Subject: New survey aircraft

Hello,

We are a small firm that builds survey aircraft to order for foresters and farm surveyors, one customer at a time, about 60 a year. We need a new electric fixed-wing unmanned aircraft of the glider type. It must carry a 0.4 kg camera for 1.5 hours at about 90 km/h, and reach 120 km/h against a headwind. Take-off mass with the camera should be 3.8 kg.

The camera looks straight down. Its body is 50 mm long, 70 mm wide and 50 mm high. The lens is 38 mm across and stands out 14 mm, with an M3 thread on each side of it, 56 mm apart.

Our customers work in dry weather from -40 to +40 °C. They drive out with a small trailer, so keep the span under 2.2 m and the length under 1.4 m. Wing and tail must come off with hand tools.

They launch with our catapult. It pulls with 200 N over 3 m, by a ring of 4 mm wire under the belly that must drop off by itself. The aircraft has to come down in a clearing 100 m across, among trees 10 m high, in wind up to 5 m/s, with the camera fit to fly again. It must still come down safely if the main battery fails.

Our ground stations talk at 900 MHz and 2.4 GHz. We don't want aerials outside, because they snap off.

Each aircraft should cost us no more than 3,500 euros in parts and work, without the camera. We can't carry expensive tooling at this volume.

We have a general prototype and small-series shop for metal, wood and plastics, with machining, sheet work, printing, forming and painting. Regular suppliers do castings, mouldings, laminates, extrusions, springs and circuit boards.

Please send us a proposal.

Regards

---

## What the clearing and the catapult demand

I size for 4.4 kg (43 N), because my mass estimate ends above the 3.8 kg asked.

- **Launch:** 200 N / 4.4 kg = 45 m/s². Over 3 m that gives √(2 × 45 × 3) = 16 m/s. A wing of 0.435 m² with a lift coefficient of 1.2 stalls at √(2 × 43 / (1.225 × 0.435 × 1.2)) = 11.6 m/s.
- **Flight:** I take 6 g in gusts.
- **Energy:** at 90 km/h a 1:12 glide takes 43 / 12 × 25 = 90 W. With 65% drive efficiency that is 138 W; camera, radios and autopilot add about 8 W. 146 W × 1.5 h = 219 Wh.
- **Landing:** a glide of 1:12 over 10 m trees uses 120 m before touchdown. The clearing has 100 m.

## Coming down on its back

| Choice | Taken | Alternative | Why it loses |
|---|---|---|---|
| Landing | Parachute from the belly | Skid landing | Needs 120 m |
| Tail | Inverted V, 35.5° | Upright V | Its tips would stand 188 mm above their roots and hit first |
| Propeller | Folding, in the nose | Pusher behind the wing | A 410 mm disc needs a pylon to clear the boom |
| Wing | One piece, 2.0 m | Two halves | A joint at the highest bending moment, though 2.0 m already fits |
| Skins | Formed polycarbonate | Carbon laminate | Lighter, but slow handwork on every set, and it blocks radio |

The cost limit decides the skins. Polycarbonate is softer, so the wing needs foam stringers and the boom needs an inner spar. 

A belly bridle hangs the aircraft upside down, which keeps the lens and the drooping tail off the ground. Under a 1.8 m canopy with a drag coefficient of 0.8 it sinks at √(2 × 43 / (1.225 × 0.8 × 2.54)) = 5.9 m/s. From 50 m that takes 8.5 s, and a 5 m/s wind carries it 42 m.

## Wing and boom

Two carbon strips of 10 × 1 mm carry the wing's bending. At 6 g each half lifts 129 N, centred 0.42 m out: 54 N m. With 24 mm between the strips that is 2,250 N, or 225 MPa, before the wing's own weight relieves it. A plywood web joins the strips, and twelve ribs hold the section.

The boom uses the same strips. I take 23 N on the tail. At the middle former, 290 mm ahead of it, that makes 6.7 N m over 31 mm: 215 N, 21 MPa.

Bonds cure at 40 °C, so cold only draws the skins taut and never buckles them.

## Throwing the parachute out

The pack (148 × 86 × 45 mm) lies in a walled bay behind the camera. A servo arm holds the front edge of the belly hatch, and a spring hinge opens it. Two springs press an ejector plate on the pack with 8.2 N each, falling to 1.2 N after 40 mm. That is 0.38 J, enough for about 1.7 m/s even when the pack is thrown upward.

I take the opening shock as 600 N, at worst all on the two front anchors. Each then sees 300 N at 45°, so 212 N bends it. A doubler backs it 7 mm above the eye: 1,480 N mm on a 13 × 3 mm section gives 76 MPa.

## Torque needed and torque available

| Axis | Needs | Has |
|---|---|---|
| Propeller, just after the launch | 1.2 N m at 6,600 rpm | 1.3 N m peak, 0.9 N m continuous |
| Aileron | 0.29 N m | 0.25 × 1.33 = 0.33 N m continuous |
| Ruddervator | 0.05 N m | 0.25 × 1.74 = 0.43 N m continuous |
| Latch: half of 27 N (springs, and the pack at 6 g) × 0.3 friction × 17 mm | 0.07 N m | 0.25 N m continuous |

The motor gives 9.55 / 350 = 0.0273 N m/A, so full throttle just after the launch draws about 45 A. The controller's limit of 49 A caps it on a full battery. Both are above the 33 A of the continuous torque, so how long the motor bears the climb at +40 °C has to be worked out. Two 695 ball bearings carry the 5 mm shaft.

A 13 g blade, with its mass at about 90 mm, pulls with 720 N at 7,500 rpm. Its M3 pivot is in double shear: 720 / (2 × 5 mm²) = 72 MPa on the thread's stress area. The controller brakes the motor so that the blades fold before the canopy opens.

The turned nose cone is also the firewall. Air enters by four slots (870 mm²) and leaves through the battery hatch (1,020 mm²).

## Materials and processes at 60 a year

| Pieces | Material | Process | What it asks of the shape |
|---|---|---|---|
| Fuselage, wing, tail and aileron shells | Polycarbonate, 0.8 and 0.5 mm | Vacuum forming, routing, paint | Open halves; 3° draft on the pod |
| Hatches, covers, aileron undersides | Polycarbonate | Laser | Flat belly and wells |
| Bulkheads, trays, ribs, webs | Plywood, 3 and 1.5 mm | Laser | Tabs and slots with 0.2 mm play |
| Stringers, cores, pads | Foam | Laser | Slices of constant thickness |
| Wing blocks and saddle, servo frames, tail blocks and fitting, ruddervators, nose collar, ejector | ASA | Filament printing | A flat face to print on |
| Nose cone, spinner | Aluminium 6061 | Turning | Round; drilled afterwards, and the spinner milled hollow |
| Yoke | Aluminium 7075 | Milling | Open forks |
| Hook, horns, anchors, camera plate | Aluminium 6061 | Laser, drilling | Flat plate |
| Tail joiners; torque rods | Spring steel; stainless 420 | Wire bending | Bend radii of 4 mm and more |
| Ejector springs | Stainless 304 | Coiling | Closed ends |
| Camera window | Acrylic | Laser | Flat disc |
| Autopilot | FR4 | Circuit board | Keyed sockets |

No piece needs an injection mould or a die.

## Bought parts and wiring

I buy the motor, controller, blades, collet, five equal servos, battery, radios, sensors, parachute, spring hinge, links and carbon stock.

The 22.2 V, 11.4 Ah lithium-ion battery feeds a fused power module and then the controller through 12 AWG leads. The four control-surface servos have their own 5 V, 10 A regulator. A 4.8 V backup battery keeps autopilot and latch alive. Twelve spring contacts join the wing's harness as the wing goes on. The 900 MHz aerial sits on the bay wall and the satellite receiver in the right wing, both inside polycarbonate.

## Assembly and service

1. Trays, bulkheads and boom web slot into one frame.
2. The frame and the power unit go into the lower shell; the upper shell closes over a glass-tape lip.
3. The tail fitting and pushrods follow, then the tail panels.
4. Camera, autopilot and radios go in through the deck, parachute and battery through the belly.
5. The wing is built on its lower skin, harness included, closed and screwed on. The propeller goes on last.

Four M4 screws release the wing. One screw and two links release the tail. With the wing off, the deck opening reaches the autopilot, radios and camera.

## Check against the brief

The model that follows doesn't have the heated battery sleeves with their roomier bay, the landing pad, the 2.4 GHz aerial, the brake's backup supply or the steeper blades yet; all hold up its release, the last two unless tests show that they aren't needed.

| Target | Verdict |
|---|---|
| 60 a year, no expensive tooling | Met in kind: no injection moulds or dies. The forming moulds are not costed |
| 0.4 kg camera, looking down | Met: two M3 screws, 46 mm opening |
| 1.5 h at 90 km/h | To be tested: 219 Wh needed, 253 Wh aboard. Lithium-polymer cells would hold only 186 Wh in the same 1.15 kg, so the battery has flat lithium-ion cells (round ones don't fit the bay) at 220 Wh/kg. Whether they bear 49 A, and whether the 34 Wh to spare cover heating, the landing foam's drag and a reserve, has to be tested |
| 120 km/h | To be tested: 7,500 rpm × 254 mm pitch is 114 km/h, so the blades' camber must supply the rest. If it can't, 305 mm pitch gives 137 km/h, but wants 1.2 × 305 / 254 = 1.4 N m at low speed; the controller's limit allows 1.3 N m, so the climb has to be tested too |
| 3.8 kg | Missed: estimated 4.37 kg. No cheap change saves 0.57 kg: would you accept 4.4 kg, plus what the battery sleeves and landing foam weigh? The sums above, made for 4.4 kg, must then be redone |
| Span 2.2 m, length 1.4 m | Met: 2.00 m and 1.26 m |
| Wing and tail off with hand tools | Met: four M4 screws for the wing, one and two links for the tail |
| -40 to +40 °C, dry | Missed as drawn: a cold lithium battery loses capacity, and common cells, the backup's too, are rated only to about -20 °C. Both need heated, lagged sleeves, which cost energy, and the main battery's needs a roomier bay. Ratings for the servos and other electronics must come from their makers |
| Catapult, 4 mm ring | Hook met: 5 mm throat, open to the rear; 200 N / (2 × 5 mm²) = 20 MPa shear in its M3 screws. Launch to be tested |
| 100 m clearing, camera unhurt | Missed as drawn: the pad that spares the camera is still to be worked out. The 42 m drift leaves 58 m for the flight while the canopy opens, which has to be worked out too |
| Main battery failure | Not shown: the backup can open the latch, but the control-surface servos and the motor's brake are dead. The brake needs a backup supply, or the canopy must be shown to open clear of a turning propeller |
| 900 MHz and 2.4 GHz, aerials inside | 900 MHz placement met: on the bay wall. The 2.4 GHz receiver is inside, but its aerial isn't in the model and needs a place there. Range to be tested |
| 3,500 euros | Not costed: parts and work have to be added up before release |

Weak spots:

- **Hard ground.** Touchdown brings ½ × 4.4 × 5.9² = 77 J. Foam cores stiffen the wing's middle, but most of their length lies over the deck opening, so the lower skin must spread the blow. There is no airbag. An exchangeable pad of crushable foam must go on the wing's top, over the saddle's rim, with holes for the wing screws' key. To stop at 50 g, say, it must give way by 5.9² / (2 × 490) = 0.036 m, which takes some 50 mm of foam on a wing 27 mm thick. So its shape has to be worked out against drag and lost lift, and the battery's tray against 1.15 × 490 = 560 N. Drop tests with the camera set its thickness, and flight tests must show its drag.
- **Ground clearance.** The propeller reaches 155 mm below the belly and the tail tips 124 mm. The catapult's cradle must leave that room. The autopilot keeps the motor off, blades folded, until 0.3 s after it feels the catapult's pull end, so that the ring has dropped; 16 m/s is enough to fly.
- **Tail leads.** If the two tail servo leads shared one plug type, a swap would show only in the control check before launch. So the right one has its own: 3-pin EH from the autopilot to the regulator, and 5-pin PH, with three contacts in use, from there to the servo. The regulator is ordered with these sockets. Every right tail servo, spares too, must get its plug in the shop.

design.py (build123d, millimetres) builds the pieces and their assembly, and ends with product, the parts list, where each made piece names the folder of its shop programs. Part 1 of 4:

FILE: design.py
"""Fixed-wing glider UAV: elliptical wing, flat pod and boom, inverted V-tail, folding tractor propeller, belly parachute.

x runs forward along the thrust line, y to the left wing tip, z up. Handed pieces are drawn for the left side.
"""

import math
from functools import cache

from build123d import *


# ---------------------------------------------------------------- stock
SKIN = 0.5
WALL = 0.8
# Carbon caps carry the bending of wing and boom, and webs and stringers keep the skins from buckling. Bonds cure at 40 C, so that cold only draws the skins taut.
PLY, RIB = 3, 1.5  # plywood of frames and trays, and of ribs and webs
GLUE = 0.1  # bond line
SLOT_PLAY = 0.2  # round a plywood tab
TAPE = 0.3  # aramid and glass tape
SEAM_LAP, NOSE_LAP = 8, 0.027  # of a seam tape on each shell; of a nose tape on each skin, in chords
CLEAR = {2: 2.2, 3: 3.4, 4: 4.5}  # clearance holes by thread
PILOT = 1.7  # for 2.2 tapping screws
T_NUT = {3: (4.5, 10, 2.9), 4: (5.5, 15, 5.9)}  # barrel, flange and length by thread

# ---------------------------------------------------------------- wing, from its own parting plane
HALF_SPAN = 1000
WING_TIP_X = 10
WING_NOSE, WING_AFT = 160, 108  # root chord ahead of and behind the tips
WING_NOSE_CURVE, WING_AFT_CURVE = (2.1, 2.1), (2.35, 2.35)  # powers of the two edges; 2 is an ellipse
WING_THICK, WING_CAMBER = 0.095, 0.038  # upper surface, in chords
WING_BELLY, WING_HEEL = 0.036, 0.62  # lower surface: its depth, and where it turns flat
LAND = 4  # bonding land at a trailing edge
WING_Z, INCIDENCE = 33.5, 2
SPAR_X, SPAR_HALF, CAP_W, CAP_T = 60, 880, 10, 1  # the caps bear 210 MPa at 6 g
RIBS = {"Root rib": 55, "Inner rib": 195, "Servo rib": 330, "Linkage rib": 410, "Outer rib": 600, "Tip rib": 783}  # inboard faces
STRINGERS = {"Nose stringer": (125, "Outer rib"), "Front stringer": (95, "Outer rib"), "Rear stringer": (20, "Servo rib"), "Aft stringer": (-14, "Inner rib")}  # x, last rib
STRINGER_T, CORE_T, CORE_PITCH, CORE_AFT = 3, 20, 27.5, -38
LEAD_X, LEAD_HOLE = 34, 9  # way for the wing's leads
WELL_SOCKET, WELL_SOCKET_Y = (14, 10, 6), (341, 275)  # on the spar web, in the servo and sensor wells
WING_SCREW_X, WING_SCREW_Y = (95, -50), 46.5
WING_SCREW_SEAT, WING_SCREW_BORE = 8.5, 8  # seat above the deck, and the key's way through the skin
LIMITER_D, LIMITER_HEAD = 7, (10, 1)
BLOCK_L, BLOCK_W = 19, 16.8  # screw blocks
SADDLE_X, SADDLE_W, SADDLE_SLOT = (-96, 120), 114, (115, 10)
PLUG_X, PLUG, PLUG_SPLIT = 26, (10, 24), 30.5  # wing contact block
SENSOR_X, SENSOR_Y, SENSOR_WELL, SENSOR_LAP, SENSOR_INBOARD = 38.5, 261, (31, 48), 6, 9  # pitot on the left, satellite receiver on the right
PITOT_D, GPS = 4, (28, 28, 10)

AILERON_X, AILERON_Y, AILERON_L, AILERON_SWEEP = -31, 200, 580, 1.4
AILERON_GAP, HINGE_GAP, BEVEL = 1.5, 0.8, 26
AILERON_UP, AILERON_DOWN, DROOP = 18, 11, 5
HINGE_Z, HINGE_W = -SKIN - TAPE / 2, 16  # aramid strip under the lower skins
REAR_WEB_X = 1.5  # ahead of the hinge
HORN_R, HORN_T, HORN_X, HORN_FOOT = 12, 2, -2, (-30, -12)
WING_SERVO_X, WING_SERVO_Y, WING_ARM_ANGLE = 47.5, 190, 70  # from the hinge's inner end
WELL_W, WELL_Z = 45, (-53, 10)  # servo well, along the case and along its shaft

# ---------------------------------------------------------------- servos and links
SERVO_L, SERVO_T, SERVO_H, SERVO_OFFSET = 30, 10, 35, 7.5  # the shaft is off the case's middle
LUG_PITCH, LUG_Z, LUG_W, LUG_T, LUG_END = 37, -9, 8, 2, 22
SPLINE_D, SPLINE_H = 5, 4
ARM_R, ARM_T, ARM_TOP, LATCH_R = 8, 2, 5, 17
FRAME_L, FRAME_H, FRAME_FLOOR, FRAME_RIM = 50, 39, 6.5, 5.6
CLEVIS_L, CLEVIS_THREAD, LINK_PIN = 23, 9, 2
BALL_R, BALL_HALF, SOCKET_L, SOCKET_THREAD = 2.5, 2.6, 14, 9
CORE = 1.1  # one core of a servo's lead
# An aluminium pushrod shrinks as much as boom and tail fitting together, within 0.1 from +20 to -40 C
ROD_END, PUSHROD_D, PUSHROD_SET, GUIDE_HOLE = 25, 3, 16, 5.5  # threaded end; tube, how far it stops short of a ball, and its guides

# ---------------------------------------------------------------- fuselage, from the thrust line
POD_HALF, DECK, BELLY, DRAFT = 75, 28, 50, 3
FLAT_AFT, POD_AFT, POD_FORE, NOSE_X, BOOM_END = -162, -100, 350, 440, -640  # deck and belly are level from the first of these
NOSE_R = 26.3
POD = (POD_HALF, DECK, BELLY, 13, 24)
# x, half width, height above and depth below the seam, upper and lower corner radius
NOSE_ROWS = [(POD_FORE, *POD), (380, 72, 28, 48, 14, 25), (405, 62, 28, 42, 17, 26), (425, 43, 27.5, 32, 22, 26), (NOSE_X, NOSE_R, NOSE_R, NOSE_R, 26, 26)]
BOOM_ROWS = [(BOOM_END, 32, 15, 6, 6, 4), (-500, 37, 19, 8, 7, 6), (-400, 42, 22, 12, 9, 8), (-300, 50, 25, 24, 11, 12), (-200, 64, 27, 47, 12, 17),
             (FLAT_AFT, 69, DECK, BELLY, 12, 18), (POD_AFT, *POD)]
FLOOR, CEILING = WALL - BELLY, DECK - WALL

REAR_X, MIDDLE_X, BAY_X, FRONT_X = -144, 28, 112, 320  # aft faces of the bulkheads
FORMERS = {"Front former": -270, "Middle former": -400, "Rear former": -520}  # aft faces
BOOM_CAP_X, BOOM_TAB, BOOM_SLOT = (BOOM_END + 2, -95), (-20, 20), 2.2  # ends of the upper cap; the web's tab, its height and width; the slot that it is bonded in
BOOM_HOLES, BOOM_MARGIN = (-186, -238, -298, -337, -372, -422, -448, -474, -498), 7
TRAY_HALF, TAB_W, TAB_Y = 69, 20, 24
AVIONICS_Z, BATTERY_TRAY_Z, CAMERA_TRAY_Z, CAMERA_TRAY_HALF = 1, 13, -45, 36  # undersides
RETAINER_Y, RETAINER_SLOT_X, RETAINER_SLOT, DOUBLER_L = (37, 56), (-103, -4), (52, 8), 30
DECK_OPENING = (-91, 111, RETAINER_Y[0])  # from, to, half width
BATTERY_OPENING, BATTERY_WAY = (119, 317, 44), (133, 312, 40)
CHUTE_OPENING, CHUTE_WAY = (-144.5, 13.5, 47), (REAR_X + PLY, 9, 44)  # the pack has 570 cm3, a third of a gram to each
CHUTE_X, CHUTE_PLAY, CHUTE_STEP, LATCH_WINDOW = sum(CHUTE_WAY[:2]) / 2, 1, 0.5, (48, 36)  # the ledge stands back from the bay's walls by the step
EJECTOR_T, EJECTOR_STROKE, EJECTOR_PITCH, EJECTOR_TAB, EJECTOR_PLAY, EJECTOR_WINDOW = 2.6, 40, 110, 6, 0.4, (42, 21)
SPRING_WIRE, SPRING_D, SPRING_COILS, SPRING_FREE, SPRING_FITTED, CUP_WALL = 1.1, 30, 3, 57, 10.5, 1.2  # each gives 8.2 N packed and 1.2 N at the end of the stroke
STIFFENER_PITCH, STIFFENER_WINDOW = 44, (120, 26)
LEDGE_HALF, HATCH_GAP, HATCH_SCREW_X, OPENING_R = 51, 0.5, 126, 5
INLET_X, INLET_Y, INLET = 398, (-18, -6, 6, 18), (26, 9)  # cooling air: 870 mm2 in under the motor, 1020 mm2 out through the battery hatch
VENT_X, VENT_Y, VENT = 160, (-32, -22, 22, 32), (44, 6)
BATTERY, BATTERY_X = (165, 72, 48), 145  # and its aft face
STRAP_X, STRAP_W, STRAP_T, PAD_T, FRONT_PAD_Y, FRONT_PAD_W = (182, 273), 20, 1, 10, 32, 16
BATTERY_PLUG, PLUG_PAD_T, BATTERY_PLUG_Y = (42, 21, 10), 3, -22  # XT90, mated
HANDLE, HANDLE_FOOT = (66, 15, 9), 14
CAMERA_X, CAMERA, LENS_D, WINDOW_D, WINDOW_T = 71.5, (50, 70, 50), 38, 46, 2
CAMERA_MOUNTS, CAMERA_SCREW_Y, CAMERA_PLATE_T = (64, 54), 28, 1.5
DAMPER_D, DAMPER_H, DAMPER_THREAD = 8, 10, 4
BOARD_X, BOARD, BOARD_R, BOARD_HOLES, BOARD_T = -9, (50, 64), 3, (42, 56), 1.6
TAIL_SERVO_X, TAIL_SERVO_Y = -74.5, 17
LATCH_X, LATCH_HOLE, LATCH_GAP = MIDDLE_X - FRAME_FLOOR, 9, 0.7  # the arm runs this far under the belly
KNUCKLE_R, LEAF, LEAF_SCREWS, LEAF_RIVETS, RIVET_D, HATCH_SWING = 2, (14, 40, 1), (-8.5, 13), (9, 6), 2, 176.5
BRIDLE_D, BRIDLE_Y, BRIDLE_NOTCH = 2, 31, (20, 5)
ANCHOR_Y, ANCHOR_W, ANCHOR_T, ANCHOR_EYE, ANCHOR_CHAMFER, ANCHOR_EYE_Z, ANCHOR_BOLT_Z = 43, 13, 3, 5, 1, -56, (-39, -30)
ANCHOR_X, ANCHOR_SLOT, BELLY_DOUBLER_Y = (BAY_X - ANCHOR_T, MIDDLE_X + PLY), (4, 15), 40  # aft faces, either side of the balance point
HOOK_X, HOOK_T, HOOK_DROP, HOOK_THROAT, HOOK_PLATE_W = 337, 6, 10, 5, 84
HOOK_TIP, HOOK_FOOT, HOOK_SCREW_X, HOOK_THREAD, HOOK_DRILL = -24, (-12, 14), (-7, 2), 6.5, (2.5, 8)
SWITCH_AT, SWITCH_D, JACK_AT, JACK_D = (72, 46), 9, (54, 44), 8
ESC, ESC_AT = (70, 32, 14), (263, -56)
PHASE_PIN, PHASE_SLEEVE, PHASE_PITCH = (3.5, 7), (5, 10), 8
PHASE_LEAD, PHASE_LAY = 4, 4.5  # 12 AWG in silicone, and the pitch of the three leads in the nose
REGULATOR, REGULATOR_Z = (40, 22, 10), -4
POWER_MODULE, POWER_AT = (50, 26, 12), (185, -56)
BACKUP, BACKUP_AT = (55, 26, 12), (170, 56)
RADIO, RADIO_AT = (44, 24, 8), (-12, 53)
RECEIVER, RECEIVER_AT = (40, 22, 8), (-12, -53)
AERIAL, AERIAL_Z = (70, 12, 1), -25
# The autopilot's keyed sockets: place on the board, turn, JST series, pins. No two take the same plug, so that the tail's leads can't be swapped.
SOCKETS = {"power": (21, -15.5, 90, "PH", 6), "controller": (21, -3.2, 90, "ZH", 2), "latch": (21, 5.5, 90, "PH", 3), "camera": (21, 15.5, 90, "ZH", 5),
           "left tail": (-21, 14, 90, "ZH", 3), "wing": (-21, 0, 90, "PH", 7), "right tail": (-21, -14, 90, "EH", 3),
           "radio": (-9, 28, 0, "PH", 4), "backup": (2.5, 28, 0, "EH", 2), "switch": (11, 28, 0, "PH", 2), "satellite": (-7, -28, 0, "ZH", 6), "receiver": (9, -28, 0, "ZH", 4)}
SOCKET_PITCH = {"ZH": 1.5, "PH": 2, "EH": 2.5}  # they bear 1, 2 and 3 A a pin

# ---------------------------------------------------------------- tail, from a panel's root
TAIL_X, TAIL_Y, TAIL_Z, ANHEDRAL = -702, 28, 14, 35.5
TAIL_SPAN, TAIL_NOSE, TAIL_AFT, TAIL_THICK = 324, 60, 63, 0.082
TAIL_NOSE_CURVE, TAIL_AFT_CURVE = (3.2, 2), (2.2, 1.6)
RUDDER_X, RUDDER_SWEEP, RUDDER_Y, RUDDER_NOSE, RUDDER_GAP, RUDDER_THROW = -23.5, 3.5, (24, 237), 3, 1, 18
TORQUE_WIRE, TORQUE_BEND, TORQUE_LEG, TORQUE_Y = 2.5, 4, 18, (-4, 50)
CRANK_R, CRANK_END, CRANK_FLAT, PIVOT_PIN = 14, 3, 7, (2, 20)
JOINER_X, JOINER_WIRE, JOINER_LEG, JOINER_BEND = (32, 4), 3, 40, 6
TORQUE_BORE, THRUST_PAD, END_PLAY = 2.56, (6, 2.6), 0.2  # the torque rod's bearing, and the pads at both ends of a ruddervator
DOWEL, DOWEL_X = (3, 8), (-652, -706)  # key the tail cap to the fitting
ROOT_BLOCK, TIP_BLOCK, TAIL_RIB_Y, TAIL_SPAR = 21, (240, 250), 120, (5, 150)
ROOT_WINDOW_X, ROOT_WINDOW = (46, 17.5, -9.5), (16, 15)
FITTING_END, FITTING_SPIGOT, FITTING_FLANGE, CAP_HIGH, CAP_SCREW_X, CAP_SEAT, CAP_RECESS = -713, 14, 1.5, 8.3, -682, 4.2, 13
FITTING_TOP = BOOM_ROWS[0][2] - WALL - GLUE
CAP_POCKET_Y, CAP_POCKETS = (9, 23), ((-658, 16, 4.2), (-684, 21, 6.2), (-706, 9, 5.2))  # x, length, depth
KEEL_WALL, KEEL_WEB, KEEL_KNEE, TUNNEL_CHAMFER = 1.7, 10, 9, 4
RUDDER_VENT, RUDDER_VENT_AT = 5, (-14, 97)
RUDDER_WALL, RUDDER_RIB, RUDDER_BLUNT, RUDDER_CELLS, RUDDER_HOLLOW = 1.1, 1.1, 7, 4, (54, 225)

# ---------------------------------------------------------------- propeller drive, along the thrust line
CONE_SPIGOT, CONE_LEAD, CONE_LAND, CONE_END, CONE_END_R = 5, 0.5, 1, 461, 19.5
MOTOR_FACE, WEB_T, CONE_MOUTH, CONE_RECESS, SHAFT_HOLE, VENT_D = 443, 3, 34, 38, 10, 5
CONE_STEP, CONE_HOLLOW = 4, (44, 41.2, 38.6)  # the mouth is recessed in steps, from the web forward
CONE_PCD, CONE_THREAD, CONE_DRILL = 44.4, 6, (2.5, 7.5)  # four M3 in the spigot's end
COLLAR_X, COLLAR_WALL, COLLAR_FLANGE = (420, NOSE_X - CONE_SPIGOT), 1.8, 3
MOTOR_D, MOTOR_L, MOTOR_PCD, SHAFT_D, SHAFT_OUT = 42, 55, 25, 5, 19  # outrunner with four M3 on a 25 circle
STACK_Z, STACK_L = -17, 29  # its teeth and magnets, from the mounting face
BEARING, BEARING_Z = (SHAFT_D, 13, 4), (-4, STACK_Z - STACK_L)  # 695
GUARD_X, GUARD_Y, GUARD_T, GUARD_H, LEAD_WAY = MOTOR_FACE - MOTOR_L - 1, -23, 1.6, 20, (5.5, 13, 3 * PHASE_LAY)  # keeps the phase leads off the motor's can
YOKE_X, YOKE_D, YOKE_T, STUD_D, YOKE_BORE = 462.5, 35, 9, 8, 8.03
PIVOT_R, FORK_W, FORK_GAP, FORK_END, FORK_FILLET, RELIEF_D = 24, 14, 8.2, 28.5, 3.5, 3  # takes an 8 mm blade root on a 3 mm pivot
YOKE_WINDOW = (24.5, 6.5, 110)  # two curved windows behind the spinner lighten it: pitch circle, width, angle
ROOT_W, ROOT_R, PIVOT_HOLE = 8, 4, 3.1
SPINNER_L, SPINNER_LAND, SPINNER_TIP_R, SPINNER_ROUND, SPINNER_THREAD, SPINNER_DRILL, TAP_DRILL = 23.5, 4, 10, 4, 13, 17, 6.8
SPANNER_D, SPANNER_Z, SPANNER_DEPTH = 4, 3.5, 5  # takes the pin of a hook spanner DIN 1810 B 34-36
SPINNER_BOSS, SPINNER_HOLLOW = 12, ((31, 6), (28.6, 9), (26.4, 12), (24, 15), (22.4, 17))  # hollow from the back round its thread, in steps: diameter, depth
PROP_PITCH, PROP_ANGLE, BLADE_FOLD = 254, -40, (67.7, 61.7)
BLADE_RAKE, RAKE_RADII = 11, (31, 53)  # the blades stand ahead of their pivots by the rake, which grows between these radii and lets them fold past the nose cone
BLADE_ROWS = [(36, 10, 6), (50, 26, 5), (65, 33, 4), (85, 33, 3.4), (105, 31, 2.9), (125, 27, 2.5), (145, 22, 2.1), (165, 17, 1.8), (185, 11.5, 1.5), (205, 4, 1.2)]  # radius, chord, thickness


# ================================================================ shapes and places
def sin(a):
    return math.sin(math.radians(a))


def cos(a):
    return math.cos(math.radians(a))


def tan(a):
    return math.tan(math.radians(a))


LOW = (Align.CENTER, Align.CENTER, Align.MIN)
HIGH = (Align.CENTER, Align.CENTER, Align.MAX)
CUT = Mode.SUBTRACT
WING_TIP_TURN, TAIL_TIP_TURN = 88.5, 86  # a skin's last section, as an angle round its ellipse

AIR = Pos(0, 0, TAIL_SPAN * sin(TAIL_TIP_TURN) * sin(ANHEDRAL) + SKIN * cos(ANHEDRAL) - TAIL_Z)
WING = AIR * Location((0, 0, WING_Z), (0, -INCIDENCE, 0))
HINGE_IN_WING = Location((AILERON_X, AILERON_Y, 0), (0, 0, -AILERON_SWEEP))
HINGE = WING * HINGE_IN_WING
DROOPED = Pos(0, 0, HINGE_Z) * Rot(0, -DROOP, 0) * Pos(0, 0, -HINGE_Z)
AILERON = HINGE * DROOPED
TAIL = AIR * Location((TAIL_X, TAIL_Y, TAIL_Z), (-ANHEDRAL, 0, 0))
RUDDER_IN_TAIL = Location((RUDDER_X, 0, 0), (0, 0, -RUDDER_SWEEP))
RUDDER = TAIL * RUDDER_IN_TAIL
PROP = AIR * Rot(PROP_ANGLE, 0, 0)
OVER, ROUND = Rot(180, 0, 0), Rot(0, 0, 180)


def at(place, x=0.0, y=0.0, z=0.0):
    return (place * Pos(x, y, z)).position


def way(place, x=0.0, y=0.0, z=0.0):
    return at(place, x, y, z) - place.position


def flipped(v):
    return Vector(v.X, -v.Y, v.Z)


def twin(place):
    """The same place on the right side."""
    return Plane(flipped(place.position), flipped(way(place, x=1)), flipped(way(place, z=1))).location


def both(place, turn=Location()):
    """Left and right; the turn brings the piece's own plane of symmetry into the mirror."""
    return [place, twin(place) * turn]


def across(x, frame=AIR):
    """Square to the thrust line at x: a sketch's x runs to the left, its y up, and it is extruded forward."""
    return frame * Plane.YZ.offset(x).location


def lengthwise(y, frame):
    """For a rib drawn from the side, whose inboard face lies at y."""
    return frame * Plane.XZ.offset(-y - RIB).location


def toward(a, b, up):
    """At a, with x pointing to b and z as near to up as it can be."""
    x = (b - a).normalized()
    return Plane(a, x, up - x * up.dot(x)).location


def steps(a, b, count):
    return [a + (b - a) * k / count for k in range(count + 1)]


def foil(u):
    """Half thickness of a NACA four-digit section, at the share u of its chord."""
    return 5 * (0.2969 * math.sqrt(u) - 0.126 * u - 0.3516 * u**2 + 0.2843 * u**3 - 0.1036 * u**4)


def taper(share, powers):
    return (1 - abs(share) ** powers[0]) ** (1 / powers[1])


def wing_edges(y):
    return WING_TIP_X + WING_NOSE * taper(y / HALF_SPAN, WING_NOSE_CURVE), WING_TIP_X - WING_AFT * taper(y / HALF_SPAN, WING_AFT_CURVE)


def tail_edges(y):
    return TAIL_NOSE * taper(y / TAIL_SPAN, TAIL_NOSE_CURVE), -TAIL_AFT * taper(y / TAIL_SPAN, TAIL_AFT_CURVE)


def hollow(front, heel, edge, shape):
    """The inside of a skin at one station: its nose, the heel where it meets the parting plane, the trailing edge, and its height at any x."""
    nose, chord = front - SKIN, front - edge
    fade = math.tanh(chord / 15) ** 2  # the hollow closes at a tip
    return nose, heel, edge, lambda x: fade * chord * shape(min(max((nose - x) / (nose - heel), 0), 1))


def wing_upper(y):
    front, edge = wing_edges(y)
    return hollow(front, edge + min(LAND, (front - edge) / 10), edge, lambda u: WING_THICK * foil(u) + WING_CAMBER * 4 * u * (1 - u))


def wing_lower(y):
    front, edge = wing_edges(y)
    return hollow(front, front - WING_HEEL * (front - edge), edge, lambda u: WING_BELLY * (1 - u) * math.sqrt(1 - (1 - u) ** 6))


def tail_half(y):
    front, edge = tail_edges(y)
    return hollow(front, edge + min(LAND, (front - edge) / 10), edge, lambda u: TAIL_THICK * foil(u))


def wing_top(x, y):
    return wing_upper(y)[3](x)


def wing_bottom(x, y):
    return -wing_lower(y)[3](x)


def tail_top(x, y):
    return tail_half(y)[3](x)


def aileron_top(y):
    """The wing's upper surface behind the hinge, rounded into the bevel that lets the aileron rise."""
    here = at(HINGE_IN_WING, 0, y)
    _, heel, edge, height = wing_upper(here.Y)
    nose = -HINGE_GAP - SKIN

    def blended(x):
        bevel, wing = (nose - x) / tan(BEVEL) + math.sqrt(max(nose - x, 0)) / 2, height(x + here.X)
        return (bevel**-8 + wing**-8) ** (-1 / 8) if min(bevel, wing) > 1e-6 else 0

    return nose, heel - here.X, edge - here.X, blended


WING_STATIONS = [HALF_SPAN * sin(a) for a in steps(-WING_TIP_TURN, WING_TIP_TURN, 44)]
TAIL_STATIONS = [TAIL_SPAN * sin(a) for a in steps(0, TAIL_TIP_TURN, 22)]
AILERON_STATIONS = steps(0, AILERON_L, 8)


def inner_points(station, count=16):
    nose, heel, _, height = station
    return [(x := nose + (heel - nose) * (1 - cos(a)), height(x)) for a in steps(0, 90, count)]


def curve(points, y, side):
    return Edge.make_spline([Vector(x, y, side * z) for x, z in points], parameters=list(range(len(points))))


def skin_section(station, y, side):
    """One skin cut across: the hollow, the wall over it, and the flat land out to the trailing edge."""
    nose, heel, edge, _ = station
    inner = inner_points(station)
    normals = [Vector(b[1] - a[1], a[0] - b[0]).normalized() for a, b in zip(inner, inner[2:])]
    outer = [(nose + SKIN, 0), *((x + SKIN * n.X, z + SKIN * n.Y) for (x, z), n in zip(inner[1:], normals)), (heel, SKIN)]
    lines = [(outer[-1], (edge, SKIN)), ((edge, SKIN), (edge, 0)), ((edge, 0), inner[-1]), (inner[0], outer[0])]
    lines = [Edge.make_line((a[0], y, side * a[1]), (b[0], y, side * b[1])) for a, b in lines]
    return Wire([curve(outer, y, side), *lines[:3], curve(inner[::-1], y, side), lines[3]])


def skin(shape, stations, side):
    return Solid.make_loft([skin_section(shape(y), y, side) for y in stations])


def eased(rows, x):
    """The sizes at x, on curves through the rows that never overshoot and run out level at both ends."""
    rates = [[(v - u) / (b[0] - a[0]) for u, v in zip(a[1:], b[1:])] for a, b in zip(rows, rows[1:])]
    level = [0] * len(rates[0])
    slopes = [level, *([2 * p * q / (p + q) if p * q > 0 else 0 for p, q in zip(a, b)] for a, b in zip(rates, rates[1:])), level]
    k = min(max(sum(r[0] <= x for r in rows) - 1, 0), len(rows) - 2)
    h = rows[k + 1][0] - rows[k][0]
    t = min(max((x - rows[k][0]) / h, 0), 1)
    return [(1 + 2 * t) * (1 - t) ** 2 * a + t * (1 - t) ** 2 * h * p + t * t * (3 - 2 * t) * b + t * t * (t - 1) * h * q
            for a, b, p, q in zip(rows[k][1:], rows[k + 1][1:], slopes[k], slopes[k + 1])]


def hull(x, side, inset=0.0):
    """Half width, height and corner radius of the upper (1) or lower (-1) shell at x, a depth of inset under its outside."""
    rows = NOSE_ROWS if x > 0 else BOOM_ROWS
    here, behind, ahead = (eased(rows, x + d) for d in (0, -0.01, 0.01))
    k = 1 if side > 0 else 2
    wide, high = (inset * math.hypot(1, (ahead[i] - behind[i]) / 0.02) for i in (0, k))
    return here[0] - wide, here[k] - high, here[k + 2] - max(wide, high)


def arch(half, high, radius, side):
    """Half a section, from rim to rim: drafted sides, round corners and a flat crown."""
    y, z = half - (high - radius) * tan(DRAFT) - radius / cos(DRAFT), high - radius
    corner = [(y + radius * cos(a), z + radius * sin(a)) for a in (DRAFT, 45, 90)]
    left, right = ([Vector(s * u, side * v) for u, v in ((half, 0), *corner)] for s in (1, -1))
    return [Edge.make_line(*left[:2]), Edge.make_three_point_arc(*left[1:]), Edge.make_line(left[3], right[3]),
            Edge.make_three_point_arc(*right[:0:-1]), Edge.make_line(right[1], right[0])]


def hull_face(x, inset):
    return Face(Wire(arch(*hull(x, 1, inset), 1) + arch(*hull(x, -1, inset), -1)))


def shell_section(x, side):
    outer, inner = (arch(*hull(x, side, inset), side) for inset in (0, WALL))
    rims = [Edge.make_line(outer[-1] @ 1, inner[-1] @ 1), Edge.make_line(inner[0] @ 0, outer[0] @ 0)]
    return Plane.YZ.offset(x) * Wire([*outer, rims[0], *inner[::-1], rims[1]])


HULL_STATIONS = [steps(BOOM_END, FLAT_AFT, 32), steps(FLAT_AFT, POD_AFT, 4), [POD_AFT, POD_FORE], steps(POD_FORE, NOSE_X, 18)]


def seam_line(x, inset, lap=SEAM_LAP):
    """Points on the left side at x, a depth of inset under the outside, from a lap above the seam to a lap below it."""
    above, below = (Wire(arch(*hull(x, side, inset), side)[:3]) for side in (1, -1))
    return [above @ (lap / above.length), *(below @ (way / below.length) for way in steps(0, lap, 4))]


def frame_outline(x, capped=()):
    """A bulkhead or former, relieved for both seam tapes and for the boom's caps on these sides."""
    line = [(v.X, v.Y) for v in seam_line(x, WALL + 2 * GLUE + TAPE, SEAM_LAP + 1)]
    with BuildSketch(mode=Mode.PRIVATE) as s:
        Polygon(*line, (line[-1][0] + 5, line[-1][1] - 5), (POD_HALF + 5, line[-1][1] - 5), (POD_HALF + 5, line[0][1]), align=None)
        mirror(about=Plane.YZ)
        for side in capped:
            with Locations((0, side * (hull(x, side, WALL + 2 * GLUE + CAP_T)[1] + 5))):
                Rectangle(CAP_W + 2 * SLOT_PLAY, 10)
    return hull_face(x, WALL + GLUE) - s.sketch


def opening(fore_aft, gap=0.0):
    """A hatch opening seen from above, or the hatch that lies in it with a gap all round."""
    aft, fore, half = fore_aft
    with BuildSketch(mode=Mode.PRIVATE) as s:
        with Locations(((aft + fore) / 2, 0)):
            RectangleRounded(fore - aft - 2 * gap, 2 * (half - gap), OPENING_R - gap)
    return s.sketch


def grid(pitches, x=0.0):
    return [(x + a * pitches[0] / 2, b * pitches[1] / 2) for a in (1, -1) for b in (1, -1)]


WING_SCREWS = [(x, s * WING_SCREW_Y) for x in WING_SCREW_X for s in (1, -1)]
MOTOR_SCREWS = [(MOTOR_PCD / 2 * cos(a), MOTOR_PCD / 2 * sin(a)) for a in (45, 135, 225, 315)]
CONE_SCREWS = [(CONE_PCD / 2 * cos(a), CONE_PCD / 2 * sin(a)) for a in (45, 135, 225, 315)]
CONE_VENTS = [(MOTOR_PCD / 2 * cos(a), MOTOR_PCD / 2 * sin(a)) for a in (0, 90, 180, 270)]

# A servo's place: z is its shaft, x runs along its case, and its frame's floor lies toward -y
BELLY_SLOPE = math.degrees(math.atan(WING_BELLY / WING_HEEL))
_well = at(HINGE_IN_WING, WING_SERVO_X, WING_SERVO_Y)
SERVO_IN_WING = (HINGE_IN_WING * Location((WING_SERVO_X, WING_SERVO_Y, wing_bottom(_well.X, _well.Y) + FRAME_RIM + GLUE), (0, BELLY_SLOPE, 0))
                 * Rot(-90, 0, 0))
WING_SERVO = WING * SERVO_IN_WING
TAIL_SERVO = AIR * Location((TAIL_SERVO_X, TAIL_SERVO_Y, AVIONICS_Z + PLY + FRAME_FLOOR), (90, 0, 0))
LATCH_SERVO = AIR * Plane((LATCH_X, 0, FLOOR + GLUE), (0, -1, 0), (0, 0, -1)).location
SERVOS = [*both(WING_SERVO), *both(TAIL_SERVO), LATCH_SERVO]
ARMS = [*both(WING_SERVO * Rot(0, 0, WING_ARM_ANGLE)), *both(TAIL_SERVO * Rot(0, 0, 90)), LATCH_SERVO * Rot(0, 0, 90)]
_middle = Pos(SERVO_OFFSET, 0, 0)
FRAMES = [*both(WING_SERVO * _middle, ROUND), *both(TAIL_SERVO * _middle, ROUND), LATCH_SERVO * _middle]
LUG_SCREWS = [frame * Location((s * LUG_PITCH / 2, LUG_T / 2, LUG_Z), (-90, 0, 0)) for frame in FRAMES for s in (1, -1)]

HORN_Y = WING_SERVO_Y + ARM_TOP - ARM_T / 2
HORN_RIB_Y = HORN_Y + HORN_T / 2 + GLUE
ARM_PIN, HORN_PIN = at(ARMS[0], ARM_R, 0, ARM_TOP - ARM_T / 2), at(AILERON, HORN_X, HORN_Y, HINGE_Z - HORN_R)
CLEVISES = [toward(ARM_PIN, HORN_PIN, way(HINGE, y=1)), toward(HORN_PIN, ARM_PIN, way(HINGE, y=1))]
LINK_L = (ARM_PIN - HORN_PIN).length
LINK_ROD = 22

CRANK_T = 0.4 * TORQUE_WIRE
BALLS = [ARMS[2] * Pos(ARM_R, 0, ARM_TOP + BALL_HALF), RUDDER * Location((0, TORQUE_Y[0] - CRANK_T / 2 - BALL_HALF, -CRANK_R), (90, 0, 0))]
BALL_SOCKETS = [toward(a.position, b.position, way(a, z=1)) for a, b in (BALLS, BALLS[::-1])]
PUSHROD_L = (BALLS[0].position - BALLS[1].position).length - 2 * PUSHROD_SET
ALONG_X = Rot(0, 90, 0)  # turns a piece's own axis to x

HATCH_AXIS = AIR * Pos(CHUTE_OPENING[0], 0, -BELLY - KNUCKLE_R)
BLADES = [PROP * Rot(a, 0, 0) * Pos(YOKE_X + YOKE_T / 2, 0, PIVOT_R) for a in (0, 180)]
BOARD_Z = AVIONICS_Z + PLY + DAMPER_H
CAMERA_PLATE_Z = CAMERA_TRAY_Z + PLY + DAMPER_H
DAMPERS = [*(AIR * Pos(x, y, CAMERA_TRAY_Z + PLY) for x, y in grid(CAMERA_MOUNTS, CAMERA_X)), *(AIR * Pos(x, y, AVIONICS_Z + PLY) for x, y in grid(BOARD_HOLES, BOARD_X))]
SENSOR_COVERS = both(WING * Location((SENSOR_X, SENSOR_Y, wing_bottom(SENSOR_X, SENSOR_Y) - SKIN - GLUE), (0, BELLY_SLOPE, 0)))
PITOT, SATELLITE = both(SENSOR_COVERS[0] * Pos(0, -SENSOR_INBOARD, 0))
LEDGE_TOP, EJECTOR_Z = FLOOR + GLUE + PLY, AVIONICS_Z - EJECTOR_T
SPRING_X = [CHUTE_X + s * EJECTOR_PITCH / 2 for s in (1, -1)]
CUP_D = SPRING_D + 1 + 2 * CUP_WALL


# ================================================================ wing
def aileron_bay(side):
    """What is routed out of both wing skins for one aileron."""
    with BuildSketch(mode=Mode.PRIVATE) as s:
        with Locations(HINGE_IN_WING * Pos(HINGE_GAP - WING_AFT, AILERON_L / 2)):
            RectangleRounded(2 * WING_AFT, AILERON_L + 2 * AILERON_GAP, 2.2)
    return s.sketch if side > 0 else s.sketch.mirror(Plane.XZ)


def servo_well(side):
    middle = at(SERVO_IN_WING, SERVO_OFFSET, FRAME_RIM + GLUE + SKIN / 2, sum(WELL_Z) / 2)
    with BuildSketch(mode=Mode.PRIVATE) as s:
        with Locations(Location((middle.X, side * middle.Y), -side * AILERON_SWEEP)):
            RectangleRounded(WELL_W, WELL_Z[1] - WELL_Z[0], 2.2)
    return s.sketch


def wing_screw_holes(side):
    """Where the four upright wing screws pass a skin, in the wing's own plan."""
    def passing(x, y):
        z = wing_top(x, y) if side > 0 else wing_bottom(x, y)
        return (x + z * sin(INCIDENCE)) / cos(INCIDENCE), y

    return [passing(x, y) for x, y in WING_SCREWS]


def upper_skin_cuts():
    with BuildSketch(mode=Mode.PRIVATE) as s:
        with Locations(*wing_screw_holes(1)):
            Circle(WING_SCREW_BORE / 2)
    return s.sketch


def lower_skin_cuts():
    with BuildSketch(mode=Mode.PRIVATE) as s:
        with Locations(*wing_screw_holes(-1)):
            Circle(LIMITER_D / 2 + 0.5)
        with Locations((PLUG_X, 0)):
            RectangleRounded(PLUG[0] + 1, PLUG[1] + 1, 2.2)
        with Locations((SENSOR_X, SENSOR_Y), (SENSOR_X, -SENSOR_Y)):
            RectangleRounded(*SENSOR_WELL, 2.2)
        add([servo_well(1), servo_well(-1)])
    return s.sketch


def wing_skin(shape, side, cuts):
    with BuildPart() as p:
        add(skin(shape, WING_STATIONS, side))
        for outline in (aileron_bay(1), aileron_bay(-1), cuts):
            extrude(outline, amount=40, both=True, mode=CUT)
    return p.part


def make_upper_wing_skin():
    return wing_skin(wing_upper, 1, upper_skin_cuts())


def make_lower_wing_skin():
    return wing_skin(wing_lower, -1, lower_skin_cuts())


def cap_face(x, y, side):
    """Height of a spar cap's face against its skin."""
    a, b = ((wing_top if side > 0 else wing_bottom)(SPAR_X + d * CAP_W / 2, y) for d in (-1, 1))
    return a + (b - a) * ((x - SPAR_X) / CAP_W + 0.5) - side * GLUE


def spar_cap(side):
    """A straight carbon strip, sprung to the skin as it is bonded"""
    ends = (SPAR_X - CAP_W / 2, SPAR_X + CAP_W / 2)
    sections = [Face(Wire.make_polygon([(x, y, cap_face(x, y, side) - side * depth) for depth, xs in ((0, ends), (CAP_T, ends[::-1])) for x in xs]))
                for y in steps(-SPAR_HALF, SPAR_HALF, 20)]
    with BuildPart() as p:
        loft(sections)
    return p.part


def make_upper_spar_cap():
    return spar_cap(1)


def make_lower_spar_cap():
    return spar_cap(-1)


def web_edge(y, side):
    return side * (min(side * cap_face(SPAR_X + d * RIB / 2, y, side) for d in (-1, 1)) - CAP_T - GLUE / 2)


def web_middle(y):
    return (web_edge(y, 1) + web_edge(y, -1)) / 2


def make_spar_web():
    """Slotted from below over the ribs, and lightened outboard where the shear is small"""
    ys = steps(-SPAR_HALF, SPAR_HALF, 20)
    with BuildPart() as p:
        with BuildSketch():
            with BuildLine():
                top, bottom = (Spline([(y, web_edge(y, side)) for y in ys]) for side in (1, -1))
                Line(top @ 0, bottom @ 0)
                Line(top @ 1, bottom @ 1)
            make_face()
            with Locations(*[(s * (y + RIB / 2), web_middle(y)) for y in RIBS.values() for s in (1, -1)]):
                Rectangle(RIB + SLOT_PLAY, 20, align=(Align.CENTER, Align.MAX), mode=CUT)
            with Locations(*[(s * y, web_middle(y)) for y in (250, 295, 450, 490, 530, 570, 640, 680, 720) for s in (1, -1)]):
                SlotOverall(24, 6, mode=CUT)
        extrude(amount=RIB)
    return p.part


def wing_middle(x, y):
    return (wing_top(x, y) + wing_bottom(x, y)) / 2


def wing_rib(y):
    """Notched for both caps and slotted from above for web and stringers; between the aileron's ends it stops at the rear web"""
    out = y + RIB
    nose, heel, _, _ = wing_upper(out)
    fore = nose - 0.03 * (nose - heel)
    aft = heel + 12
    if AILERON_Y < y < AILERON_Y + AILERON_L:
        aft = at(HINGE_IN_WING, REAR_WEB_X + RIB + GLUE / 2, out - AILERON_Y).X
    knee = wing_lower(out)[1]
    middle = lambda x: wing_middle(x, out)
    with BuildPart() as p:
        with BuildSketch():
            with BuildLine():
                top = Spline([(x := fore + (aft - fore) * t**1.5, wing_top(x, out) - GLUE) for t in steps(0, 1, 14)])
                bottom = Spline([(x := fore + (knee - fore) * t**1.5, wing_bottom(x, out) + GLUE) for t in steps(0, 1, 10)])
                Line(top @ 0, bottom @ 0)
                Polyline(bottom @ 1, (aft, GLUE), top @ 1)
            make_face()
            for side in (1, -1):
                a, b = SPAR_X - CAP_W / 2 - 0.2, SPAR_X + CAP_W / 2 + 0.2
                floor = [(x, cap_face(x, out, side) - side * (CAP_T + GLUE)) for x in (a, b)]
                Polygon(*(floor + [(b, side * 30), (a, side * 30)])[::side], align=None, mode=CUT)
            with Locations((SPAR_X, web_middle(y))):
                Rectangle(RIB + SLOT_PLAY, 20, align=(Align.CENTER, Align.MIN), mode=CUT)
            for x, last in STRINGERS.values():
                if RIBS["Root rib"] < y < RIBS[last]:
                    with Locations((x, middle(x))):
                        Rectangle(STRINGER_T + SLOT_PLAY, 20, align=(Align.CENTER, Align.MIN), mode=CUT)
            with Locations((LEAD_X, middle(LEAD_X))):
                Circle(LEAD_HOLE / 2, mode=CUT)
            for x in (5, 79, 110):
                room = wing_top(x, out) - wing_bottom(x, out) - 10
                if room > 5 and x < fore - 25:
                    with Locations((x, middle(x))):
                        Circle(int(room) / 2, mode=CUT)
        extrude(amount=RIB)
    return p.part


def make_root_rib():
    return wing_rib(RIBS["Root rib"])


def make_inner_rib():
    return wing_rib(RIBS["Inner rib"])


def make_servo_rib():
    return wing_rib(RIBS["Servo rib"])


def make_linkage_rib():
    return wing_rib(RIBS["Linkage rib"])


def make_outer_rib():
    return wing_rib(RIBS["Outer rib"])


def make_tip_rib():
    return wing_rib(RIBS["Tip rib"])


def stringer(name):
    """Stands between the skins from the root rib outward, and leaves panels that bear 6 g without buckling"""
    x, last = STRINGERS[name]
    faces, ys = (x - STRINGER_T / 2, x + STRINGER_T / 2), steps(RIBS["Root rib"] + RIB + GLUE, RIBS[last] - GLUE, 6)
    with BuildPart() as p:
        with BuildSketch():
            with BuildLine():
                top = Spline([(y, min(wing_top(u, y) for u in faces) - GLUE / 2) for y in ys])
                bottom = Spline([(y, max(wing_bottom(u, y) for u in faces) + GLUE / 2) for y in ys])
                Line(top @ 0, bottom @ 0)
                Line(top @ 1, bottom @ 1)
            make_face()
            for y in RIBS.values():
                if ys[0] < y < ys[-1]:
                    with Locations((y + RIB / 2, wing_middle(x, y + RIB) + GLUE)):
                        Rectangle(RIB + SLOT_PLAY, 20, align=(Align.CENTER, Align.MAX), mode=CUT)
        extrude(amount=STRINGER_T)
    return p.part


def make_nose_stringer():
    return stringer("Nose stringer")


def make_front_stringer():
    return stringer("Front stringer")


def make_rear_stringer():
    return stringer("Rear stringer")


def make_aft_stringer():
    return stringer("Aft stringer")


def wing_core(aft, fore):
    """A slice of foam in the wing's middle, which meets the ground first under the parachute and passes the blow to the saddle"""
    y, xs = CORE_PITCH + CORE_T / 2, steps(aft, fore, 12)
    with BuildPart() as p:
        with BuildSketch():
            with BuildLine():
                top = Spline([(x, wing_top(x, y) - GLUE) for x in xs])
                bottom = Polyline([(x, wing_bottom(x, y) + GLUE) for x in xs])
                Line(top @ 0, bottom @ 0)
                Line(top @ 1, bottom @ 1)
            make_face()
            if aft < LEAD_X < fore:
                with Locations((LEAD_X, wing_bottom(LEAD_X, y))):
                    SlotCenterToCenter(2 * (wing_middle(LEAD_X, y) - wing_bottom(LEAD_X, y)), LEAD_HOLE + 2, rotation=90, mode=CUT)
        extrude(amount=CORE_T)
    return p.part


def make_front_core():
    return wing_core(SPAR_X + CAP_W / 2 + 0.5, WING_TIP_X + WING_NOSE - 12)


def make_rear_core():
    return wing_core(CORE_AFT, SPAR_X - CAP_W / 2 - 0.5)


def nose_tape(upper, lower, stations):
    """Glass tape, cured in the lower skin's nose as a lip on which the upper skin is centred and bonded"""
    def section(y):
        nose, _, edge, _ = upper(y)
        deep = NOSE_LAP * (nose - edge)

        def line(inset):
            halves = [[Vector(nose - inset - (deep - inset) * t**2, y, side * shape(y)[3](nose - deep * t**2) * (1 - inset / shape(y)[3](nose - deep))) for t in steps(0, 1, 4)]
                      for shape, side in ((upper, 1), (lower, -1))]
            return Edge.make_spline(halves[0][::-1] + halves[1][1:], parameters=list(range(9)))

        outer, inner = line(1.5 * GLUE), line(1.5 * GLUE + TAPE)
        return Face(Wire([outer, Edge.make_line(outer @ 1, inner @ 1), inner.reversed(), Edge.make_line(inner @ 0, outer @ 0)]))

    with BuildPart() as p:
        loft([section(y) for y in stations])
    return p.part


def make_wing_nose_tape():
    return nose_tape(wing_upper, wing_lower, WING_STATIONS[4:-4])


def make_rear_web():
    """Closes the wing ahead of an aileron"""
    line = [(y, at(HINGE_IN_WING, REAR_WEB_X, y)) for y in steps(-1, AILERON_L + 2, 8)]
    with BuildPart() as p:
        with BuildSketch():
            with BuildLine():
                top = Spline([(y, wing_top(v.X, v.Y) - GLUE) for y, v in line])
                Polyline(top @ 0, (line[0][0], GLUE), (line[-1][0], GLUE), top @ 1)
            make_face()
        extrude(amount=RIB)
    return p.part


def on_deck(x, z):
    """A point of the wing's section, from the deck."""
    return x * cos(INCIDENCE) - z * sin(INCIDENCE), WING_Z - DECK + x * sin(INCIDENCE) + z * cos(INCIDENCE)


def screw_block(x):
    """Fills the wing round one screw's metal sleeve, against the root rib"""
    y, ends = RIBS["Root rib"], (x - BLOCK_L / 2, x + BLOCK_L / 2)
    with BuildPart() as p:
        with BuildSketch(Plane.XZ) as s:
            with BuildLine():
                top = Spline([on_deck(u, wing_top(u, y) - GLUE) for u in steps(*ends, 4)])
                bottom = Spline([on_deck(u, wing_bottom(u, y) + GLUE / 2) for u in steps(*ends, 4)])
                Line(top @ 0, bottom @ 0)
                Line(top @ 1, bottom @ 1)
            make_face()
            fillet(s.vertices(), 1.5)
        extrude(amount=BLOCK_W / 2, both=True)
        with Locations((x, 0, WING_SCREW_SEAT)):
            Cylinder(LIMITER_D / 2 + GLUE, 40, mode=CUT)
        with BuildSketch(Plane((x, 0, WING_SCREW_SEAT - LIMITER_HEAD[1]))):  # a teardrop, which prints lying
            Circle(r := LIMITER_HEAD[0] / 2 + SLOT_PLAY)
            Rectangle(r, r, rotation=45, align=(Align.MIN, Align.MIN))
        extrude(amount=40, mode=CUT)
    return p.part


def make_front_screw_block():
    return screw_block(WING_SCREW_X[0])


def make_rear_screw_block():
    return screw_block(WING_SCREW_X[1])


def make_wing_saddle():
    """Flat on the deck, and shaped to the wing's underside"""
    knee = wing_lower(0)[1]
    under = lambda x: on_deck(x, wing_bottom(x, 0) - SKIN - GLUE / 2)
    with BuildPart() as p:
        with BuildSketch(Plane.XZ):
            with BuildLine():
                top = Spline([under(x) for x in steps(knee, SADDLE_X[1], 8)])
                aft = under(SADDLE_X[0])
                Polyline(top @ 0, aft, (aft[0], 0), ((top @ 1).X, 0), top @ 1)
            make_face()
        extrude(amount=SADDLE_W / 2, both=True)
        fillet(p.edges().filter_by(Axis.Z), OPENING_R)
        extrude(opening(DECK_OPENING), amount=10, mode=CUT)
        with BuildSketch():
            with Locations(*WING_SCREWS):
                Circle(LIMITER_D / 2 + 0.3)
            with Locations(*[(sum(WING_SCREW_X) / 2, s * WING_SCREW_Y) for s in (1, -1)]):
                SlotOverall(*SADDLE_SLOT)
        extrude(amount=10, mode=CUT)
    return p.part


@cache
def make_left_aileron_shell():
    with BuildPart() as p:
        add(skin(aileron_top, AILERON_STATIONS, 1))
    return p.part


def make_right_aileron_shell():
    with BuildPart() as p:
        add(make_left_aileron_shell().mirror(Plane.XZ))
    return p.part


def make_aileron_skin():
    with BuildPart() as p:
        with BuildSketch():
            with BuildLine():
                edge = Spline([(aileron_top(y)[2], y) for y in AILERON_STATIONS])
                Polyline(edge @ 0, (-HINGE_GAP, 0), (-HINGE_GAP, AILERON_L), edge @ 1)
            make_face()
            with Locations((sum(HORN_FOOT) / 2, HORN_Y)):
                Rectangle(HORN_FOOT[1] - HORN_FOOT[0] + 2 * GLUE, HORN_T + 2 * GLUE, mode=CUT)
        extrude(amount=SKIN)
    return p.part

def aileron_rib(y):
    nose, heel, _, height = aileron_top(y + RIB)
    fore, aft = nose - 1.5, heel + 10
    with BuildPart() as p:
        with BuildSketch():
            with BuildLine():
                top = Spline([(x := fore + (aft - fore) * t**2, min(height(x), height(x + 2 * GLUE)) - GLUE) for t in steps(0, 1, 12)])
                Polyline(top @ 0, (fore, 0), (aft, 0), top @ 1)
            make_face()
        extrude(amount=RIB)
    return p.part


def make_inner_aileron_rib():
    return aileron_rib(0)


def make_horn_rib():
    return aileron_rib(HORN_RIB_Y)  # spreads the horn's load round the section


def make_outer_aileron_rib():
    return aileron_rib(AILERON_L - RIB)


def make_aileron_horn():
    """Its keyed foot goes through the lower skin up to the upper one"""
    height, (aft, fore), eye = aileron_top(HORN_Y + HORN_T)[3], HORN_FOOT, (HORN_X, HINGE_Z - HORN_R)
    under = -SKIN - GLUE
    with BuildPart() as p:
        with BuildSketch():
            Polygon((aft, height(aft) - GLUE), (aft, under), (aft - 2, under), (aft - 2, under - 1.5), (eye[0] - 1, eye[1] - 2.3), (eye[0] + 1.8, eye[1] + 1.8),
                    (fore + 2, under), (fore, under), (fore, height(fore) - GLUE), align=None)
            with Locations(eye):
                Circle(2.8)
                Circle(LINK_PIN / 2 + 0.015, mode=CUT)
            with Locations((aft + 5, 4), (fore - 5, 4)):
                Circle(1.5, mode=CUT)
        extrude(amount=HORN_T)
    return p.part


def make_hinge_strip():
    top = [Vector(HINGE_W / 2, 0, -SKIN), Vector(0, 0, -SKIN), at(DROOPED, -HINGE_W / 2, 0, -SKIN)]
    with BuildPart() as p:
        with BuildSketch(Plane.XZ):
            Polygon(*[(v.X, v.Z) for v in top], *[(v.X, v.Z - TAPE) for v in top[::-1]], align=None)
        extrude(amount=AILERON_L / 2 - 1, both=True)
    return p.part


def make_servo_frame():
    """Open at the shaft's end; its rim is the seat of the cover"""
    with BuildPart() as p:
        with BuildSketch(Plane.XZ.offset(FRAME_FLOOR)):
            with Locations((0, -FRAME_H / 2)):
                RectangleRounded(FRAME_L, FRAME_H, 2)
            with Locations((0, -SERVO_H / 2)):
                RectangleRounded(SERVO_L - 6, SERVO_H - 8, 3, mode=CUT)
            with Locations(*[(s * (SERVO_L + FRAME_L) / 4, -25.5) for s in (1, -1)]):
                RectangleRounded(6, 20, 2, mode=CUT)
        extrude(amount=-FRAME_FLOOR - FRAME_RIM)
        up = (Align.CENTER, Align.MIN, Align.CENTER)
        with Locations((0, -SERVO_T / 2, 0)):
            Box(SERVO_L + 0.4, 20, 2 * SERVO_H + 0.4, align=up, mode=CUT)
        with Locations((0, -LUG_T / 2, LUG_Z)):
            Box(2 * LUG_END + 0.6, 20, LUG_W + 0.6, align=up, mode=CUT)
        with Locations((0, -2.5, -FRAME_H)):
            Box(6, 20, 10, align=up, mode=CUT)
        with Locations(*[Location((s * LUG_PITCH / 2, 0, LUG_Z), (90, 0, 0)) for s in (1, -1)]):
            Cylinder(PILOT / 2, 20, mode=CUT)
    return p.part


def make_servo_cover():
    """Lies flush in the well, slotted for the arm and its clevis"""
    with BuildPart() as p:
        with BuildSketch():
            with Locations((0, sum(WELL_Z) / 2)):
                RectangleRounded(WELL_W - 2 * HATCH_GAP, WELL_Z[1] - WELL_Z[0] - 2 * HATCH_GAP, 2)
            with Locations((-WELL_W / 2, ARM_TOP - ARM_T / 2)):
                SlotOverall(WELL_W + 6, 6, mode=CUT)
        extrude(amount=SKIN)
    return p.part


def sensor_cover(probe):
    """Taped over its well; the sensor comes out with it"""
    with BuildPart() as p:
        with BuildSketch():
            RectangleRounded(*(size + 2 * SENSOR_LAP for size in SENSOR_WELL), OPENING_R)
            if probe:
                with Locations((0, -SENSOR_INBOARD)):
                    Circle(PITOT_D / 2 + GLUE, mode=CUT)
        extrude(amount=WALL)
    return p.part


def make_pitot_cover():
    return sensor_cover(True)


def make_receiver_cover():
    return sensor_cover(False)


# ================================================================ fuselage
HINGE_SCREWS, HINGE_RIVETS = ([(CHUTE_OPENING[0] + x, s * y) for s in (1, -1)] for x, y in (LEAF_SCREWS, LEAF_RIVETS))
HOOK_SCREWS = [(HOOK_X + x, 0) for x in HOOK_SCREW_X]
ANCHORS = [(x, s * ANCHOR_Y) for x in ANCHOR_X for s in (1, -1)]


def deck_cuts():
    with BuildSketch(mode=Mode.PRIVATE) as s:
        add(opening(DECK_OPENING))
        with Locations(*WING_SCREWS):
            Circle(LIMITER_D / 2 + 0.3)
    return s.sketch


def belly_cuts():
    with BuildSketch(mode=Mode.PRIVATE) as s:
        add([opening(BATTERY_OPENING), opening(CHUTE_OPENING)])
        for places, d in (([(CAMERA_X, 0)], WINDOW_D), ([(LATCH_X, 0)], LATCH_HOLE), ([SWITCH_AT], SWITCH_D + 0.2), ([JACK_AT], JACK_D + 0.2), (HOOK_SCREWS + HINGE_SCREWS, CLEAR[3])):
            with Locations(*places):
                Circle(d / 2)
        with Locations(*[(x + ANCHOR_T / 2, y) for x, y in ANCHORS]):
            RectangleRounded(*ANCHOR_SLOT, 1.5)
        with Locations(*[(INLET_X, y) for y in INLET_Y]):
            SlotOverall(*INLET)
    return s.sketch


def shell_lofts(side):
    """Boom, pod and nose."""
    return [Solid.make_loft([shell_section(x, side) for x in stations], ruled=len(stations) == 2) for stations in HULL_STATIONS]


def shell(side, cuts):
    with BuildPart() as p:
        for solid in shell_lofts(side):
            add(solid)
        extrude(cuts, amount=side * 60, dir=(0, 0, 1), mode=CUT)
    return p.part


def make_upper_shell():
    return shell(1, deck_cuts())


def make_lower_shell():
    return shell(-1, belly_cuts())


@cache
def make_left_seam_tape():
    """Glass tape, cured inside the lower shell's rim as a lip on which the upper shell is centred and bonded"""
    def section(x):
        outer, inner = (seam_line(x, WALL + GLUE + depth) for depth in (0, TAPE))
        return Plane.YZ.offset(x) * Face(Wire.make_polygon(outer + inner[::-1]))

    aft, fore = BOOM_END + FITTING_SPIGOT + 1, COLLAR_X[0] - 1
    with BuildPart() as p:
        for stations in HULL_STATIONS:
            loft([section(x) for x in sorted({min(max(x, aft), fore) for x in stations})])
    return p.part


def make_right_seam_tape():
    with BuildPart() as p:
        add(make_left_seam_tape().mirror(Plane.XZ))
    return p.part


def bulkhead(x, trays, windows, notches=(), anchored=False, capped=()):
    """Slots for the tabs of the trays at these heights; round windows and square notches as (y, z, width, height), mirrored"""
    with BuildPart() as p:
        with BuildSketch():
            add(frame_outline(x, capped))
            for y, z, w, h in [*notches, *((TAB_Y, z + PLY / 2, TAB_W + SLOT_PLAY, PLY + SLOT_PLAY) for z in trays)]:
                with Locations(*{(y, z), (-y, z)}):
                    Rectangle(w, h, mode=CUT)
            for y, z, w, h in windows:
                with Locations(*{(y, z), (-y, z)}):
                    RectangleRounded(w, h, min(w, h, 12) / 2 - 0.5, mode=CUT)
            if anchored:
                with Locations(*[(s * ANCHOR_Y, z) for s in (1, -1) for z in ANCHOR_BOLT_Z]):
                    Circle(CLEAR[3] / 2, mode=CUT)
        extrude(amount=PLY)
    return p.part


RETAINER_NOTCH = (sum(RETAINER_Y) / 2, CEILING - GLUE, RETAINER_Y[1] - RETAINER_Y[0] + SLOT_PLAY, 2 * PLY)


def make_rear_bulkhead():
    """The aft wall of the parachute's bay; it stands over the ledge, and takes the tab of the boom's web."""
    notches = [RETAINER_NOTCH, (0, LEDGE_TOP - PLY, 2 * LEDGE_HALF + SLOT_PLAY, 2 * PLY), (0, BOOM_TAB[0], BOOM_SLOT, BOOM_TAB[1] + SLOT_PLAY)]
    return bulkhead(REAR_X, (AVIONICS_Z,), [(13, 16, 16, 12), (42, 14, 32, 11), (57, -16, 13, 26)], notches, capped=(1,))


def make_middle_bulkhead():
    return bulkhead(MIDDLE_X, (AVIONICS_Z, CAMERA_TRAY_Z), [(44, 13.5, 44, 12), (50, -11, 34, 16), (25, -29, 12, 14)], [RETAINER_NOTCH, (0, PLUG_SPLIT, PLUG[1] + SLOT_PLAY, 2 * PLUG[0])], anchored=True)


def make_bay_bulkhead():
    return bulkhead(BAY_X, (BATTERY_TRAY_Z, CAMERA_TRAY_Z), [(55, -6, 26, 30), (0, -16, 36, 30)], [RETAINER_NOTCH], anchored=True)


def make_front_bulkhead():
    """The motor comes out through its middle window; the posts beside it stop the battery."""
    return bulkhead(FRONT_X, (BATTERY_TRAY_Z,), [(0, -16.5, MOTOR_D + 4, MOTOR_D + 3), (53, -14, 22, 38)])


def boom_inside(x, side, depth=0.0):
    """Height of the deck's (1) or belly's (-1) bond line at x, or of a face so much further in."""
    return side * hull(x, side, WALL + GLUE + depth)[1]


def boom_middle(x):
    return (boom_inside(x, 1) + boom_inside(x, -1)) / 2


def boom_cap(side):
    """A straight carbon strip, sprung to the shell as it is bonded; it bears 21 MPa with 23 N on the tail"""
    def section(x):
        return Face(Wire.make_polygon([(x, s * CAP_W / 2, boom_inside(x, side, depth)) for s, depth in ((1, 0), (1, CAP_T), (-1, CAP_T), (-1, 0))]))

    with BuildPart() as p:
        loft([section(x) for x in (BOOM_CAP_X[0], *HULL_STATIONS[0][1:])])
        if side > 0:
            loft([section(x) for x in (FLAT_AFT, BOOM_CAP_X[1])])
    return p.part


def make_upper_boom_cap():
    return boom_cap(1)


def make_lower_boom_cap():
    return boom_cap(-1)


def make_boom_web():
    """Stands between the caps from the rear bulkhead to the tail fitting, slotted from below over the formers"""
    xs = steps(BOOM_END + FITTING_SPIGOT + GLUE, FLAT_AFT, 46)
    with BuildPart() as p:
        with BuildSketch():
            with BuildLine():
                top, bottom = (Spline([(x, boom_inside(x, side, CAP_T + GLUE / 2)) for x in xs]) for side in (1, -1))
                Line(top @ 0, bottom @ 0)
                Polyline(bottom @ 1, (FLAT_AFT, LEDGE_TOP), (REAR_X, LEDGE_TOP), (REAR_X, (top @ 1).Y), top @ 1)
            make_face()
            with Locations((REAR_X, BOOM_TAB[0])):
                Rectangle(2 * PLY, BOOM_TAB[1])
            with Locations(*[(x + RIB / 2, boom_middle(x)) for x in FORMERS.values()]):
                Rectangle(RIB + SLOT_PLAY, BELLY, align=(Align.CENTER, Align.MAX), mode=CUT)
            for x in BOOM_HOLES:
                with Locations((x, boom_middle(x))):
                    Circle(min(int(boom_inside(x, 1) - boom_middle(x)) - BOOM_MARGIN, 22), mode=CUT)
        extrude(amount=RIB)
    return p.part
